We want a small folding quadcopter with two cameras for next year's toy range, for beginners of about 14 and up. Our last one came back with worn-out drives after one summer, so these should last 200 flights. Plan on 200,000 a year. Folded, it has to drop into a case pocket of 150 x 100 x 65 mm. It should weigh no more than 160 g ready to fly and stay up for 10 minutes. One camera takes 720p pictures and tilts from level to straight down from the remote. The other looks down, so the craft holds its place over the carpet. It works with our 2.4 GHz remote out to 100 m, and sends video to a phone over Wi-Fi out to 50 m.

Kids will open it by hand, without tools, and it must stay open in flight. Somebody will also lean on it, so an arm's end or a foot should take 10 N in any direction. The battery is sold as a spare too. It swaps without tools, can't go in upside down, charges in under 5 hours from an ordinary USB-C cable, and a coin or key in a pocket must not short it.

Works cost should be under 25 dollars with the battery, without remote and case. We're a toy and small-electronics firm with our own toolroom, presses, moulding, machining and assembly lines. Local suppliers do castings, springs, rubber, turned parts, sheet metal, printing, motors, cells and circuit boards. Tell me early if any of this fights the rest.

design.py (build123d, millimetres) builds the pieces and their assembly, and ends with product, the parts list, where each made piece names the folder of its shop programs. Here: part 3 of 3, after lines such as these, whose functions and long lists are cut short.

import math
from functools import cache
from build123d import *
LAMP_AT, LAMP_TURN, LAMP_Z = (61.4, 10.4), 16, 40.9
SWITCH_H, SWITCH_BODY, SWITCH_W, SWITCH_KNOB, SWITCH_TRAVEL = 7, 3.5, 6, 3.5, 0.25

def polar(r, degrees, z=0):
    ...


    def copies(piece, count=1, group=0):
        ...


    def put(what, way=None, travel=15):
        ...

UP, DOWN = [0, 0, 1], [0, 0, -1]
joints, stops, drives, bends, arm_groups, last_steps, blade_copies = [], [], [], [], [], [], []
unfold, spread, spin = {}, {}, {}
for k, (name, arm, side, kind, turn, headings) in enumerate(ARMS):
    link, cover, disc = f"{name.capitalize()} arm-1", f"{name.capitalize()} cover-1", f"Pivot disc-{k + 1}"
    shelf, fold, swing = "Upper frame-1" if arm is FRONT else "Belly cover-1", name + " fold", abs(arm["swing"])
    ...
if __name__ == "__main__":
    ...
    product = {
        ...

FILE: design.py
        "order": [
            *arm_groups,
            {"group": "camera", "steps": [put(["Camera front-1"]), put(["Camera module-1", "Camera glass-1"], [-1, 0, 0]), put(["Tilt wheel-1"], [0, 1, 0]),
                                          put(["Camera back-1"], [-1, 0, 0]), put(copies("Camera screw", 2), [-1, 0, 0])]},
            {"group": "tilt drive", "steps": [put(["Tilt servo-1", "Tilt servo shaft-1"]), put(["Tilt pinion-1"], [0, 1, 0])]},
            {"group": "camera in mesh", "steps": [put(["@camera"]), put(["@tilt drive"], [-1, 0, 0])]},
            {"group": "belly", "steps": [put(["Belly cover-1"]), put(["@rear left", "@rear right"], DOWN, 25), put(copies("Pivot disc", 2, 1), UP), put(copies("Disc screw", 4, 1), UP),
                                         put(["Flow camera-1", "Flow glass-1"], UP, 20), put(["Video aerial-1"], UP, 20), put(["Video board-1"], UP),
                                         put(copies("Video board screw", 2), UP)]},
            {"group": "head", "steps": [put(["Upper frame-1"]), put(["@front left", "@front right"], DOWN, 25), put(copies("Pivot disc", 2), UP), put(copies("Disc screw", 4), UP),
                                        put(["Radio aerial-1"], UP)]},
            {"group": "shell", "steps": [put(["Top shell-1"]), put(["Barometer pad-1"], DOWN)]},
            *[{"group": f"lamp {k}", "steps": [put([f"Lamp lens-{k}"]), put([f"Lamp-{k}"], polar(-1, side * LAMP_TURN))]} for k, side in ((1, 1), (2, -1))],
            {"group": "main board", "steps": [put(["Main board-1"]), put(["Power switch-1", "Power switch knob-1"], UP), put(copies("Motor fuse", 4), UP), put(["Power button-1"], UP)]},
            {"group": "charger", "steps": [put(["Charge board-1"]), put(copies("Battery clip", 2), UP)]},
            {"group": "battery", "steps": [put(["Battery case-1"]), put(["Cell tape-1"], UP), put(["Cell-1", "Cell guard-1"], UP), put(["@charger"], UP), put(["Battery lid-1"], UP)]},
            put(["Lower frame-1"]), put(copies("Bay contact", 2), UP), put(copies("Contact screw", 2), UP), put(["Drag pad-1"], [1, 0, 0], 20),
            put(["@camera in mesh"], DOWN, 25), put(["@belly"], DOWN, 25), put(copies("Belly screw", 4), DOWN, 25),
            put(["@head"], UP, 45), put(copies("Frame screw", 6), UP), put(["@lamp 1", "@lamp 2"], UP), put(["@main board"], UP), put(copies("Main board screw", 4), UP),
            put(["@shell"], UP), put(copies("Shell screw", 4), DOWN, 50),
            *last_steps, put(["@battery"], [-1, 0, 0], 80)],
        "show": [{"move": {name: v for name, v in unfold.items() if "front" in name}, "seconds": 1}, {"move": {name: v for name, v in unfold.items() if "rear" in name}, "seconds": 1},
                 {"move": spread, "seconds": 0.8}, {"move": {"power button": SWITCH_TRAVEL}, "seconds": 0.2}, {"move": {"power button": 0}, "light": True, "seconds": 0.2},
                 {"move": {**spin, "camera tilt": 90}, "seconds": 3, "steady": True}],
        "spec": {"grams": 138, "volts": 3.7, "size": [135, 86, 56]},
    }
